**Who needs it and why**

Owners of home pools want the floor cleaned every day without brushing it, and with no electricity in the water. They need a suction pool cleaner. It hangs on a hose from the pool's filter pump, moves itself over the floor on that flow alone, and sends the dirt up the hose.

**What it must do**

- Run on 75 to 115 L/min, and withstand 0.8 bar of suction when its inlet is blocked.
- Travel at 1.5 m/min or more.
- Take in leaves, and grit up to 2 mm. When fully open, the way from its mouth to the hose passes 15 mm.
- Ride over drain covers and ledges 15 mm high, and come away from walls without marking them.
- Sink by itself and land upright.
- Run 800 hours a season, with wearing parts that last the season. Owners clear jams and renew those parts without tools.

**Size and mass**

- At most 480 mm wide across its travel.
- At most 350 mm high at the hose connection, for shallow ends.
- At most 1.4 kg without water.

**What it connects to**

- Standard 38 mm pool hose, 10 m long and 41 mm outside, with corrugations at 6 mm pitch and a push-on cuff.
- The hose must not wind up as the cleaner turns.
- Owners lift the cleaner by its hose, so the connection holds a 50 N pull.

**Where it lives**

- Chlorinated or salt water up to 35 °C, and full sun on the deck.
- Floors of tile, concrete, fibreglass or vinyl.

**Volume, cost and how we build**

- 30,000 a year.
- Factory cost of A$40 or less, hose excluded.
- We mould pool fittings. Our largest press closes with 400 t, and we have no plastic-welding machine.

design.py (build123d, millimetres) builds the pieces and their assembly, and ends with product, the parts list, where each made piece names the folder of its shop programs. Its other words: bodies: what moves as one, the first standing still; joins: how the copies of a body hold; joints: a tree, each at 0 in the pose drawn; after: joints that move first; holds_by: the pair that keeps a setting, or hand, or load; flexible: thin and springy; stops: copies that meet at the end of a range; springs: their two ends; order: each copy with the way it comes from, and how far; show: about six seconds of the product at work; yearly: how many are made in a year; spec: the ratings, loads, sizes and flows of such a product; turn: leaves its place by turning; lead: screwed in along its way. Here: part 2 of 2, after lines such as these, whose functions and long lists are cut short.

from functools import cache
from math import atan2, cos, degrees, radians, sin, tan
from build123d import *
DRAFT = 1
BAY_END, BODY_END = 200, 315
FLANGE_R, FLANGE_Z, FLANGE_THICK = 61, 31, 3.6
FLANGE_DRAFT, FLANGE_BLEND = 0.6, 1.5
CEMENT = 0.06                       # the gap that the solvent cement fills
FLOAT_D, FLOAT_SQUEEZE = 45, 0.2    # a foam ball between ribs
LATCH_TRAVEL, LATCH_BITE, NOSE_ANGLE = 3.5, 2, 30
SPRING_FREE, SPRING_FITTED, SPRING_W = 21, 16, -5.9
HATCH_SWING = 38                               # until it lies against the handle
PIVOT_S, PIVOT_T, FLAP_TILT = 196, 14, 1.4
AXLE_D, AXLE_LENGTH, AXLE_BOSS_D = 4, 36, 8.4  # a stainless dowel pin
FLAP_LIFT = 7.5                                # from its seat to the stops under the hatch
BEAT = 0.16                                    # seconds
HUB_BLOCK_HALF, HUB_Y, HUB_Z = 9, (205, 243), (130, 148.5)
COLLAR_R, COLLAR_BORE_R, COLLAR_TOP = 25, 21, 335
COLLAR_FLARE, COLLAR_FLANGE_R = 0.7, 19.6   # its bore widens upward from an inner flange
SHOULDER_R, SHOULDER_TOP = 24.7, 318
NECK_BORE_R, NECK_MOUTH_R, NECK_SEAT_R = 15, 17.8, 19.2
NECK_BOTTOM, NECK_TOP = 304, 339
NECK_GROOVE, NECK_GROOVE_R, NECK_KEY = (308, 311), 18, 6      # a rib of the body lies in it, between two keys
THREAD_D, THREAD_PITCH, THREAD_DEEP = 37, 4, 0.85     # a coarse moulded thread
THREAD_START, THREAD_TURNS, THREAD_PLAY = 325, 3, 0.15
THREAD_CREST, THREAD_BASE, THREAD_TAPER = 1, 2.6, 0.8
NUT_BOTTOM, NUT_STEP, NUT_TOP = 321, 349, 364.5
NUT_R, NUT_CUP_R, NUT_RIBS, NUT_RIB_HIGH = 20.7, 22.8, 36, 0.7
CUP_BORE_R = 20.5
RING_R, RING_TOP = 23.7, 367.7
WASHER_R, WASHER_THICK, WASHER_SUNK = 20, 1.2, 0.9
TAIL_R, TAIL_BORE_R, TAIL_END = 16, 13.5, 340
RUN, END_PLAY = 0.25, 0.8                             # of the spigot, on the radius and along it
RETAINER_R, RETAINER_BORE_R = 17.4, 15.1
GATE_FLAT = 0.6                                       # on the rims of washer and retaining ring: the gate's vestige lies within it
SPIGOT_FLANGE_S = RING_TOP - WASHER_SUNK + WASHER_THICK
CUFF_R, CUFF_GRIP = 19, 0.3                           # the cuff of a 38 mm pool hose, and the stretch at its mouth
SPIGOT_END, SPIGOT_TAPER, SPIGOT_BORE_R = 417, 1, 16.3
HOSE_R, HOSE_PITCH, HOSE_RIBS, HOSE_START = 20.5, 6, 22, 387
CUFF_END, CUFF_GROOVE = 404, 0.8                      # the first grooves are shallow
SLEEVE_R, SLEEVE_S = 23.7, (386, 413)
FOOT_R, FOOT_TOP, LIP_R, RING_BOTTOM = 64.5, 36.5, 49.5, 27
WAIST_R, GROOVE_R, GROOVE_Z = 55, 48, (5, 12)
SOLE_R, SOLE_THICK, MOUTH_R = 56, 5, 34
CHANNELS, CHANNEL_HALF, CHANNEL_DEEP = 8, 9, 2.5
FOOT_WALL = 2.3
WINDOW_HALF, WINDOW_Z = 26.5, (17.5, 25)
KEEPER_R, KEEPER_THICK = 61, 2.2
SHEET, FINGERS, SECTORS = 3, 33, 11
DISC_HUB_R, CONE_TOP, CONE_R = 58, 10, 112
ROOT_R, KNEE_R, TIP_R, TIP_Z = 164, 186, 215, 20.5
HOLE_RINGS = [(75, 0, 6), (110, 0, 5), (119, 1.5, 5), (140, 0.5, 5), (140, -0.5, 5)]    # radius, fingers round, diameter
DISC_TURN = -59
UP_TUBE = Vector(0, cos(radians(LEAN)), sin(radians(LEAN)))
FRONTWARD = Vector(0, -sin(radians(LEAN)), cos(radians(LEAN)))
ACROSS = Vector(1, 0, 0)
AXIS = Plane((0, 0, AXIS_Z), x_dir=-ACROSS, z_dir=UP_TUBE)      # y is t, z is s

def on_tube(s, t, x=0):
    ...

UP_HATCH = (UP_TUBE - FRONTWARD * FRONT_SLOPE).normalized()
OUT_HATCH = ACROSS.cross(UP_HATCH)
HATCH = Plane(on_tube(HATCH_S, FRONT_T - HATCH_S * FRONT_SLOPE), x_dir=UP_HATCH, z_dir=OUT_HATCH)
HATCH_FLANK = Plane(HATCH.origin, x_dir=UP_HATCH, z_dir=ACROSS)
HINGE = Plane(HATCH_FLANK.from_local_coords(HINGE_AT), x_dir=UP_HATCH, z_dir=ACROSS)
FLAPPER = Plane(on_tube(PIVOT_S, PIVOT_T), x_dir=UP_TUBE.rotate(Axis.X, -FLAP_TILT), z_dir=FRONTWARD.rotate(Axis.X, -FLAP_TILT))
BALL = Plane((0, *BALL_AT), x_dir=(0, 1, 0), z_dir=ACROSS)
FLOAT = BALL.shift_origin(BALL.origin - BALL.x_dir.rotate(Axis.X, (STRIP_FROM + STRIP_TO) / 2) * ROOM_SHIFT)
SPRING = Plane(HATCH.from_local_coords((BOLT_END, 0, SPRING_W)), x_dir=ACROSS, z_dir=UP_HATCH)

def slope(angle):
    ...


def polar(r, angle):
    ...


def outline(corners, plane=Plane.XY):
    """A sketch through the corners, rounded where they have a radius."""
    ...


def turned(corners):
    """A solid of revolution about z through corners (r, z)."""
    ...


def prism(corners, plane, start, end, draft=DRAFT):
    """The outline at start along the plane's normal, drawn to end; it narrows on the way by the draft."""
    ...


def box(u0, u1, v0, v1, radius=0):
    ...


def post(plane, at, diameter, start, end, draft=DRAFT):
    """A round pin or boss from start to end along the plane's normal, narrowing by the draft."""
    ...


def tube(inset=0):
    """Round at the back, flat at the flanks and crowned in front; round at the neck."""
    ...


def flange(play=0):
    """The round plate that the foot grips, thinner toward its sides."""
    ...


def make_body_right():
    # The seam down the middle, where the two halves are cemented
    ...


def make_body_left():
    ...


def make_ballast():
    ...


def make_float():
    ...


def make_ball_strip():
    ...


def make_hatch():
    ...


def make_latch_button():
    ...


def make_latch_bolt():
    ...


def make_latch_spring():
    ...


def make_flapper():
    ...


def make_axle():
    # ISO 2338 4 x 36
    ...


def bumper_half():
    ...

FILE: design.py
def make_bumper():
    with BuildPart() as bumper:
        add(bumper_half())
        mirror(about=Plane.YZ)
        # The collar grips the nut's ribs on their last turn and a half, and the nut squeezes its inner flange
        add(AXIS.location * turned([(COLLAR_FLANGE_R, SHOULDER_TOP), (COLLAR_R, SHOULDER_TOP + 0.3), (COLLAR_R, COLLAR_TOP, 2.5), (COLLAR_BORE_R + COLLAR_FLARE, COLLAR_TOP),
                                    (COLLAR_BORE_R, NUT_BOTTOM + 0.3), (COLLAR_FLANGE_R + 0.05, NUT_BOTTOM + 0.3)]))
        add(prism(box(-2, 2, HUB_Z[0] + 4, HUB_Z[1] - 4, 0.6), Plane.XZ, -HUB_Y[0], -HUB_Y[0] - 32, 0.6), mode=Mode.SUBTRACT)
    return bumper.part


# ---------------------------------------------------------------- Neck, swivel and hose

def tapered(r, s):
    """The point at s of the thread's cone that has the radius r at the neck's top."""
    return r + (NECK_TOP - s) * slope(THREAD_TAPER), s


def thread_ridge(root, crest, start):
    """A right-handed ridge about z, from the radius of its root to that of its crest; its ends lie at the front."""
    sunk = root + (root - crest) * 0.4
    foot = THREAD_BASE / 2 + (THREAD_BASE - THREAD_CREST) / 2 * 0.4
    corners = [tapered(sunk, start - foot), tapered(crest, start - THREAD_CREST / 2), tapered(crest - 0.03, start + THREAD_CREST / 2), tapered(sunk, start + foot)]
    with BuildPart() as ridge:
        helix = Edge.make_helix(THREAD_PITCH, THREAD_PITCH * THREAD_TURNS, tapered(root, start)[0], (0, 0, start), angle=-THREAD_TAPER)
        sweep(outline(corners, Plane.XZ), helix, is_frenet=True)
    return ridge.part.rotate(Axis.Z, 90)


def make_neck():
    # Its foot is cemented into the body, which holds it by a rib and two keys
    core, end, (low, high) = THREAD_D / 2 - THREAD_DEEP, BODY_END, NECK_GROOVE
    seat, groove = NECK_SEAT_R - CEMENT, NECK_GROOVE_R - CEMENT
    with BuildPart() as neck:
        add(turned([(NECK_MOUTH_R, NECK_BOTTOM + 0.35), (seat, NECK_BOTTOM + 0.4), (seat, low - 0.05), (groove, low + 0.25), (groove, high - 0.25), (seat, high + 0.05), (seat, end - 0.75),
                    (SHOULDER_R, end + 0.25), (SHOULDER_R, SHOULDER_TOP - 0.3), (COLLAR_FLANGE_R, SHOULDER_TOP), (*tapered(core, SHOULDER_TOP + 0.05), 0.8), tapered(core, NECK_TOP - 0.6), (core - 0.6, NECK_TOP),
                    (NECK_BORE_R, NECK_TOP), (NECK_BORE_R + 0.4, end - 4)]))
        with BuildPart():
            add(prism(box(low - 0.3, high + 0.3, -NECK_KEY / 2 + 0.1, NECK_KEY / 2 - 0.1), Plane.YZ.rotated((90, 0, 0)), -SHOULDER_R, SHOULDER_R, 0))
            add(turned(box(groove - 0.3, seat, low - 1, high + 1)), mode=Mode.INTERSECT)
        add(thread_ridge(core, THREAD_D / 2, THREAD_START))
    return neck.part


def make_swivel_nut():
    # The thread, and the ledge that the spigot's tail runs in
    thread, ledge = THREAD_D / 2 + THREAD_PLAY, TAIL_R + RUN
    crest = thread - THREAD_DEEP
    with BuildPart() as nut:
        # Rounded ribs run up the whole grip, over its step
        for r, s in ((NUT_R - 0.15, NUT_BOTTOM), (NUT_R + 0.2, NUT_STEP + 1), (NUT_CUP_R - 0.15, NUT_STEP + 4.5), (NUT_CUP_R, NUT_TOP)):
            with BuildSketch(Plane.XY.offset(s)):
                with BuildLine():
                    for k in range(2 * NUT_RIBS):
                        ThreePointArc([polar(r + NUT_RIB_HIGH * rise, (k + along) * 180 / NUT_RIBS) for along, rise in ((-0.5, 0.5), (0, 1 - k % 2), (0.5, 0.5))])
                make_face()
        loft(ruled=True)
        add(turned([(0, NUT_TOP), (CUP_BORE_R + 0.5, NUT_TOP), (CUP_BORE_R + 0.1, NUT_TOP - 0.5), (CUP_BORE_R, NUT_STEP + 6), (ledge + 2, NUT_STEP + 2.8), (ledge + 0.5, NUT_STEP + 2.8),
                    (ledge, NUT_STEP + 2.3), (ledge, NUT_STEP), tapered(crest, NUT_STEP), tapered(crest, NECK_TOP + 2), tapered(thread, NECK_TOP + 1), tapered(thread, NUT_BOTTOM + 0.4),
                    tapered(thread + 0.3, NUT_BOTTOM), (0, NUT_BOTTOM)]), mode=Mode.SUBTRACT)
        # Tight, its ridge bears under the neck's
        lag = THREAD_BASE - (THREAD_BASE - THREAD_CREST) * (THREAD_DEEP + THREAD_PLAY) / THREAD_DEEP / 2
        add(thread_ridge(thread, crest, THREAD_START - lag - 0.03))
    return nut.part


def make_bearing_ring():
    bore, floor, skirt = TAIL_R + RUN, RING_TOP - WASHER_SUNK, CUP_BORE_R
    with BuildPart() as ring:
        add(turned([(bore, floor - 0.4), (bore + 0.4, floor), (WASHER_R + 0.2, floor), (WASHER_R + 0.25, RING_TOP), (RING_R, RING_TOP, 0.8), (RING_R, NUT_TOP), (skirt, NUT_TOP),
                    (skirt - 0.1, NUT_TOP - 4.5), (skirt - 0.6, NUT_TOP - 5), (skirt - 2, NUT_TOP - 5), (skirt - 2.2, NUT_TOP - 0.5), (bore, NUT_TOP - 0.5)]))
    return ring.part


def make_thrust_washer():
    with BuildPart() as washer:
        with BuildSketch():
            Circle(WASHER_R)
            Circle(TAIL_R + 0.4, mode=Mode.SUBTRACT)
        extrude(amount=WASHER_THICK)
        split(bisect_by=Plane.YZ.offset(WASHER_R - GATE_FLAT), keep=Keep.BOTTOM)
    return washer.part


def spigot_r(s):
    return CUFF_R + CUFF_GRIP + (HOSE_START - s) * slope(SPIGOT_TAPER)


def make_swivel_spigot():
    under, step = SPIGOT_FLANGE_S, NUT_STEP - END_PLAY
    with BuildPart() as spigot:
        add(turned([(TAIL_BORE_R, TAIL_END), (RETAINER_BORE_R - 0.4, TAIL_END), (RETAINER_BORE_R - 0.1, TAIL_END + 0.5), (RETAINER_BORE_R - 0.03, step), (TAIL_R - 0.15, step),
                    (TAIL_R + 0.05, under), (RING_R - 0.7, under), (RING_R - 0.7, under + 1.8, 0.6), (spigot_r(under + 2), under + 2, 1.5), (spigot_r(SPIGOT_END - 1), SPIGOT_END - 1),
                    (spigot_r(SPIGOT_END) - 0.7, SPIGOT_END), (SPIGOT_BORE_R + 0.45, SPIGOT_END), (SPIGOT_BORE_R, under + 5), (TAIL_BORE_R + 0.25, under)]))
    return spigot.part


def make_retaining_ring():
    # It is cemented over the spigot's tail, up to the step
    top = NUT_STEP - END_PLAY
    with BuildPart() as ring:
        add(turned([(RETAINER_BORE_R - 0.05, TAIL_END), (RETAINER_R - 0.8, TAIL_END), (RETAINER_R - 0.08, TAIL_END + 1), (RETAINER_R, top), (RETAINER_BORE_R + 0.25, top), (RETAINER_BORE_R + 0.025, top - 0.3)]))
        split(bisect_by=Plane((RETAINER_R - GATE_FLAT, 0, top), z_dir=(1, 0, -slope(0.6))), keep=Keep.BOTTOM)
    return ring.part


def make_hose():
    """The end of the hose: a plain cuff, then corrugations."""
    root, end, wall = HOSE_R - 2.4, CUFF_END + HOSE_RIBS * HOSE_PITCH, 0.8
    outside, inside = [], [(CUFF_R, HOSE_START), (CUFF_R, SPIGOT_END + 3)]
    for k in range(HOSE_RIBS):
        s, (low, radius) = CUFF_END + k * HOSE_PITCH, (HOSE_R - CUFF_GROOVE, 0) if k < 3 else (root, 1)
        outside += [(HOSE_R, s, radius), (low, s + 0.5), (low, s + 2), (HOSE_R, s + 2.5, radius)]
        if k >= 3:
            inside += [(root - wall, s - 0.3), (root - wall, s + 2.8), (HOSE_R - wall, s + 3.4), (HOSE_R - wall, s + 5.1)]
    with BuildPart() as hose:
        add(turned([(HOSE_R, HOSE_START), *outside, (HOSE_R, end), (HOSE_R - wall, end), *reversed(inside)]))
    return hose.part


def make_hose_sleeve():
    (low, high), crest = SLEEVE_S, HOSE_R - CUFF_GROOVE + 0.1
    # A bead snaps into the hose's first groove
    bead = [(HOSE_R, CUFF_END + 2.5), (crest, CUFF_END + 1.9), (crest, CUFF_END + 0.6), (HOSE_R, CUFF_END)]
    with BuildPart() as sleeve:
        add(turned([(spigot_r(low) + 0.3, low), (SLEEVE_R - 1.8, low, 0.8), (SLEEVE_R, low + 15, 20), (SLEEVE_R - 0.3, high, 1), (HOSE_R + 0.5, high), (HOSE_R + 0.1, high - 1),
                    *bead, (HOSE_R - 0.2, HOSE_START), (spigot_r(low) + 0.3, HOSE_START)]))
    return sleeve.part


# ---------------------------------------------------------------- Foot and disc

def foot_room():
    """The inside of the foot, from the mouth up to the lip. A bead carries the flange."""
    high, waist, floor = GROOVE_Z[1], WAIST_R - FOOT_WALL, RING_BOTTOM + FOOT_WALL - 0.3
    return [(MOUTH_R + 1.5, 0), (MOUTH_R, 1.5), (MOUTH_R + 0.1, SOLE_THICK), (GROOVE_R - FOOT_WALL - 0.2, SOLE_THICK + 0.1, 1), (GROOVE_R - FOOT_WALL, high + FOOT_WALL, 1),
            (waist, high + FOOT_WALL + 0.2, 1), (waist, FLANGE_Z + 1), (WAIST_R - 0.5, FLANGE_Z + 1), (WAIST_R, floor), (FLANGE_R, floor + 0.5), (FLANGE_R, FLANGE_Z + 1.5),
            (LIP_R, FLANGE_Z + 1.5), (LIP_R, FOOT_TOP - 0.6), (LIP_R + 0.6, FOOT_TOP)]


def flange_room():
    """The groove for the flange, and the notch round the tube that clocks the foot."""
    with BuildPart() as room:
        add(tube(-FLANGE_BLEND))
        split(bisect_by=Plane.XY.offset(FLANGE_Z + 1))
        split(bisect_by=Plane.XZ, keep=Keep.BOTTOM)
    return [flange(0.2), room.part]


def make_foot():
    low, high = GROOVE_Z
    with BuildPart() as foot:
        add(turned(foot_room() + [(FOOT_R - 0.6, FOOT_TOP - 0.7, 4.5), (FOOT_R, RING_BOTTOM + 0.5, 2), (WAIST_R, RING_BOTTOM - 0.5), (WAIST_R, high + 0.1), (GROOVE_R, high),
                                  (GROOVE_R, low), (SOLE_R, low - 0.1, 1), (SOLE_R, 2.5), (SOLE_R - 3, 0)]))
        # A keeper on each side holds the disc's hub down; a rib braces it
        with BuildPart():
            add(turned([(WAIST_R - 1, high + 0.1), (KEEPER_R, high + 0.2), (KEEPER_R, high + KEEPER_THICK, 0.8), (WAIST_R - 1, high + KEEPER_THICK + 0.6)]))
            add(prism([(-40, -38), (40, -38), (70, -22), (70, 12), (-70, 12), (-70, -22)], Plane.XY, 0, FOOT_TOP, 0), mode=Mode.INTERSECT)
        for side in (1, -1):
            add(prism(box(*sorted((side * (WAIST_R - 1), side * (KEEPER_R - 1))), -1.2, 1.2), Plane.XY, high + 1, RING_BOTTOM + 1, 0))
        add(prism(box(-WINDOW_HALF, WINDOW_HALF, *WINDOW_Z, 2), Plane.XZ, WAIST_R + 1, 38), mode=Mode.SUBTRACT)
        add(flange_room(), mode=Mode.SUBTRACT)
        # The sole has a ring groove and channels
        add(turned([(GROOVE_R - 0.3, 0), (GROOVE_R, low - FOOT_WALL), (SOLE_R - 4.5, low - FOOT_WALL), (SOLE_R - 4.2, 0)]), mode=Mode.SUBTRACT)
        with PolarLocations(0, CHANNELS):
            add(prism([(-CHANNEL_HALF - 2, -1), (CHANNEL_HALF + 2, -1), (CHANNEL_HALF, CHANNEL_DEEP), (-CHANNEL_HALF, CHANNEL_DEEP)], Plane.YZ, MOUTH_R - 4, SOLE_R + 1, 0), mode=Mode.SUBTRACT)
    return foot.part


def disc_underside():
    """From the hub's edge out to the fingers' tips."""
    return [(DISC_HUB_R - 1.5, GROOVE_Z[0] + 0.4), (DISC_HUB_R + 1, CONE_TOP - SHEET), (CONE_R, 0, 150), (KNEE_R + 0.4, 0, 12), (TIP_R + 2, TIP_Z - 1.5)]

def make_disc():
    low, high = GROOVE_Z[0] + 0.4, GROOVE_Z[1] - 0.4
    bore, pitch = GROOVE_R + 0.5, 360 / FINGERS
    finger = [(*polar(ROOT_R - 3, -pitch / 2), 4.5), (KNEE_R - 5, -4.2, 40), (TIP_R + 0.2, -2.5, 2.4), (TIP_R + 0.2, 2.5, 2.4), (KNEE_R - 5, 4.2, 40)]
    star = [(*tuple(Vector(u, v).rotate(Axis.Z, k * pitch))[:2], r) for k in range(FINGERS) for u, v, r in finger]
    with BuildPart() as disc:
        add(turned(disc_underside() + [(TIP_R + 2, TIP_Z + 1.2), (KNEE_R, SHEET, 9), (CONE_R, SHEET, 150), (DISC_HUB_R + 0.5, CONE_TOP), (DISC_HUB_R - 0.5, high, 1),
                                       (bore + 0.6, high), (bore, low + 0.6), (bore + 0.6, low)]))
        extrude(outline(star), amount=TIP_Z + 2, mode=Mode.INTERSECT)
        with BuildSketch(Plane.XY.offset(-1)):
            for radius, turn, diameter in HOLE_RINGS:
                with PolarLocations(radius, SECTORS, turn * pitch):
                    Circle(diameter / 2)
        extrude(amount=high, taper=-DRAFT, mode=Mode.SUBTRACT)
        # A shallow ring round each inner hole
        radius, _, diameter = HOLE_RINGS[0]
        fall = (CONE_TOP - SHEET) / (CONE_R - DISC_HUB_R)
        with PolarLocations(0, SECTORS):
            add(post(Plane((radius, 0, SHEET + (CONE_R - radius) * fall), z_dir=(fall, 0, 1)), (0, 0), diameter + 5, 0.5, -0.4, 30), mode=Mode.SUBTRACT)
    return disc.part


if __name__ == "__main__":
    assembly = Compound(children=[
        Location((0, 0, 0), (0, 0, DISC_TURN)) * make_disc(),  # Disc-1
        Location() * make_foot(),  # Foot-1
        Location() * make_body_right(),  # Body right-1
        Location() * make_body_left(),  # Body left-1
        HATCH_FLANK.location * make_ballast(),  # Ballast-1
        FLOAT.location * make_float(),  # Float-1
        BALL.location * make_ball_strip(),  # Ball strip-1
        Location() * make_bumper(),  # Bumper-1
        Plane(on_tube(PIVOT_S, PIVOT_T, -AXLE_LENGTH / 2), z_dir=ACROSS).location * make_axle(),  # Axle-1
        FLAPPER.location * make_flapper(),  # Flapper-1
        HATCH.location * make_hatch(),  # Hatch-1
        HATCH.location * make_latch_button(),  # Latch button-1
        HATCH.location * make_latch_bolt(),  # Latch bolt-1
        SPRING.location * make_latch_spring(),  # Latch spring-1
        AXIS.location * make_neck(),  # Neck-1
        AXIS.location * make_swivel_nut(),  # Swivel nut-1
        AXIS.location * make_bearing_ring(),  # Bearing ring-1
        AXIS.offset(RING_TOP - WASHER_SUNK).location * make_thrust_washer(),  # Thrust washer-1
        AXIS.location * make_swivel_spigot(),  # Swivel spigot-1
        AXIS.location * make_retaining_ring(),  # Retaining ring-1
        AXIS.location * make_hose(),  # Hose-1
        AXIS.location * make_hose_sleeve(),  # Hose sleeve-1
    ])

AQUA, BLUE = "#b4dedd plastic", "#0a559a plastic"


def moulded(folder, material, finish, **more):
    return {"folder": folder, "material": material, "finish": finish, **more}


def beats(count, turn=0, swivel=0):
    """The flapper lifts and strikes its seat; each hop brings the head and the hose a little further round."""
    return [{"move": {"flapper": angle, **({"turn": turn * k / count, "swivel": swivel * k / count} if turn else {})}, "seconds": BEAT / 2}
            for k in range(1, count + 1) for angle in (FLAP_LIFT, 0)]


# There are no motors, boards or cables: the pool's pump drives it through the hose
product = {
    "name": "Suction pool cleaner",
    "yearly": 30000,
    # Disc and foot are 80 Shore A; bumper, strip and sleeve 95 Shore A; the flapper 64 Shore D
    "pieces": {
        "Disc": moulded("disc", "TPU", AQUA),
        "Foot": moulded("foot", "TPU", BLUE),
        "Body right": moulded("body_right", "ASA", AQUA),
        "Body left": moulded("body_left", "ASA", AQUA),
        "Ballast": {"folder": "ballast", "material": "stainless steel 304", "finish": "stainless steel"},
        "Float": {"bought": f"closed-cell foam ball {FLOAT_D} mm", "material": "foam", "finish": "white plastic", "grams": 2},
        "Axle": {"bought": f"ISO2338 {AXLE_D}x{AXLE_LENGTH}", "material": "stainless steel 316", "finish": "stainless steel"},
        "Ball strip": moulded("ball_strip", "TPU", BLUE),
        "Bumper": moulded("bumper", "TPU", BLUE),
        "Flapper": moulded("flapper", "TPU", BLUE),
        "Hatch": moulded("hatch", "ASA", AQUA),
        "Latch button": moulded("latch_button", "ASA", AQUA),
        "Latch bolt": moulded("latch_bolt", "ASA", AQUA),
        "Latch spring": {"folder": "latch_spring", "material": "stainless steel 316", "finish": "stainless steel"},
        "Neck": moulded("neck", "ASA", AQUA),
        "Swivel nut": moulded("swivel_nut", "acetal (POM)", AQUA),
        "Bearing ring": moulded("bearing_ring", "acetal (POM)", "#e3dd45 plastic"),
        "Thrust washer": moulded("thrust_washer", "HDPE", "white plastic"),
        "Swivel spigot": moulded("swivel_spigot", "ASA", AQUA),
        "Retaining ring": moulded("retaining_ring", "ASA", AQUA),
        "Hose": {"bought": "corrugated pool hose 38 mm with push-on cuff, the end of 10 m", "material": "LDPE", "finish": "#a9cddb plastic", "grams": 30, "flexible": True},
        "Hose sleeve": moulded("hose_sleeve", "TPU", "#587fae plastic"),
    },
    "bodies": {
        "disc": ["Disc-1"],
        "head": ["Foot-1", "Body right-1", "Body left-1", "Ballast-1", "Float-1", "Axle-1", "Ball strip-1", "Bumper-1", "Neck-1", "Swivel nut-1", "Bearing ring-1", "Thrust washer-1"],
        "flapper": ["Flapper-1"],
        "hatch": ["Hatch-1", "Latch spring-1"],
        "latch": ["Latch button-1", "Latch bolt-1"],
        "swivel": ["Swivel spigot-1", "Retaining ring-1", "Hose-1", "Hose sleeve-1"],
    },
    # ASA is joined to ASA with solvent cement, as pool fittings are; the body's halves set in a clamping jig
    "joins": [
        ["Body left-1", "Body right-1", "glue"], ["Neck-1", "Body right-1", "glue"], ["Neck-1", "Body left-1", "glue"],
        ["Axle-1", "Body right-1", "press"], ["Axle-1", "Body left-1", "press"],
        ["Bumper-1", "Body right-1", "snap"], ["Bumper-1", "Body left-1", "snap"],
        ["Foot-1", "Body right-1", "snap"], ["Foot-1", "Body left-1", "snap"],
        ["Latch button-1", "Latch bolt-1", "glue"], ["Retaining ring-1", "Swivel spigot-1", "glue"],
        ["Swivel nut-1", "Bumper-1", "press"], ["Hose-1", "Swivel spigot-1", "press"], ["Hose sleeve-1", "Hose-1", "snap"],
    ],
    "joints": [
        {"name": "turn", "type": "hinge", "on": "disc", "moves": "head", "at": [0, 0, GROOVE_Z[0]], "axis": [0, 0, 1]},
        {"name": "flapper", "type": "hinge", "on": "head", "moves": "flapper", "at": FLAPPER.origin, "axis": -ACROSS, "range": [0, FLAP_LIFT], "holds_by": "load"},
        {"name": "swivel", "type": "hinge", "on": "head", "moves": "swivel", "at": on_tube(RING_TOP, 0), "axis": UP_TUBE},
        {"name": "hatch", "type": "hinge", "on": "head", "moves": "hatch", "at": HINGE.origin, "axis": -ACROSS, "range": [0, HATCH_SWING],
         "after": {"latch": LATCH_TRAVEL}, "holds_by": "hand"},
        {"name": "latch", "type": "slide", "on": "hatch", "moves": "latch", "at": HATCH.origin, "axis": UP_HATCH, "range": [0, LATCH_TRAVEL]},
    ],
    "stops": [
        {"joint": "flapper", "at": 0, "between": ["Flapper-1", "Body right-1"]},
        {"joint": "flapper", "at": FLAP_LIFT, "between": ["Flapper-1", "Hatch-1"]},
        {"joint": "hatch", "at": HATCH_SWING, "between": ["Hatch-1", "Body right-1"]},
        {"joint": "latch", "at": 0, "between": ["Latch button-1", "Hatch-1"]},
        {"joint": "latch", "at": LATCH_TRAVEL, "between": ["Latch button-1", "Hatch-1"]},
    ],
    "springs": [{"copy": "Latch spring-1", "from": ["latch", SPRING.origin], "to": ["hatch", SPRING.offset(SPRING_FITTED).origin]}],
    "order": [
        {"group": "hatch", "steps": [
            {"put": ["Hatch-1"]},
            {"put": ["Latch spring-1"], "from": -OUT_HATCH, "travel": 20},
            {"put": ["Latch bolt-1"], "path": [OUT_HATCH * -0.1 - UP_HATCH * 3, OUT_HATCH * -0.1 - UP_HATCH * 50]},
            {"put": ["Latch button-1"], "from": OUT_HATCH, "travel": 15}]},
        {"put": ["Body right-1"]},
        {"put": ["Ballast-1", "Float-1", "Axle-1", "Ball strip-1", "Neck-1"], "from": -ACROSS, "travel": 50},
        {"put": ["Body left-1"], "from": -ACROSS, "travel": 40},
        # The stubs are spread until their pegs meet the holes
        {"put": ["Bumper-1"], "path": [UP_TUBE * 25, FRONTWARD * -90]},
        # The flapper goes in through the opening and snaps onto its axle, and is renewed the same way
        {"put": ["Flapper-1"], "path": [UP_TUBE * -8, UP_TUBE * -9 + FRONTWARD * 2, FRONTWARD * 57, ACROSS * 60]},
        # The hatch clips on fully open and swings shut; the bolt's ramp pushes it back over the catch
        {"put": ["@hatch"], "turn": {"at": HINGE.origin, "axis": -ACROSS, "angle": HATCH_SWING}, "path": [OUT_HATCH * -5.5, UP_HATCH * -11, OUT_HATCH * 2.5, ACROSS * 60]},
        {"group": "swivel", "steps": [
            {"put": ["Swivel spigot-1"]},
            {"put": ["Thrust washer-1"], "from": -UP_TUBE, "travel": 35},
            {"put": ["Bearing ring-1"], "from": -UP_TUBE, "travel": 35},
            {"put": ["Swivel nut-1"], "from": -UP_TUBE, "travel": 35},
            {"put": ["Retaining ring-1"], "from": -UP_TUBE, "travel": 35}]},
        {"put": ["@swivel"], "from": UP_TUBE, "travel": 25, "lead": THREAD_PITCH, "at": AXIS.origin},
        {"put": ["Foot-1"], "from": [0, 0, -1], "travel": 30},
        {"put": ["Disc-1"], "from": [0, 0, -1], "travel": 30},
        {"group": "hose", "steps": [{"put": ["Hose-1"]}, {"put": ["Hose sleeve-1"], "from": -UP_TUBE, "travel": 35}]},
        {"put": ["@hose"], "from": UP_TUBE, "travel": 40},
    ],
    "show": [
        *beats(18, turn=70, swivel=-200),
        {"move": {"latch": LATCH_TRAVEL}, "seconds": 0.3},
        {"move": {"hatch": HATCH_SWING}, "seconds": 0.5},
        {"move": {"flapper": FLAP_LIFT}, "seconds": 0.4},
        {"move": {"flapper": 0}, "seconds": 0.2},
        {"move": {"hatch": 0}, "seconds": 0.5},
        {"move": {"latch": 0}, "seconds": 0.2},
        {"move": {"turn": 0, "swivel": 0}, "seconds": 1},
    ],
    "spec": {
        "grams": 1200,
        # The pressure is the pump's suction against a blocked mouth; the flapper checks the flow, but never seals
        "flows": [{"of": "water", "bar": 0.8, "in": [0, 0, 3], "out": on_tube(SPIGOT_END + 20, 0), "open": {"flapper": FLAP_LIFT}, "bore": 15}],
    },
}
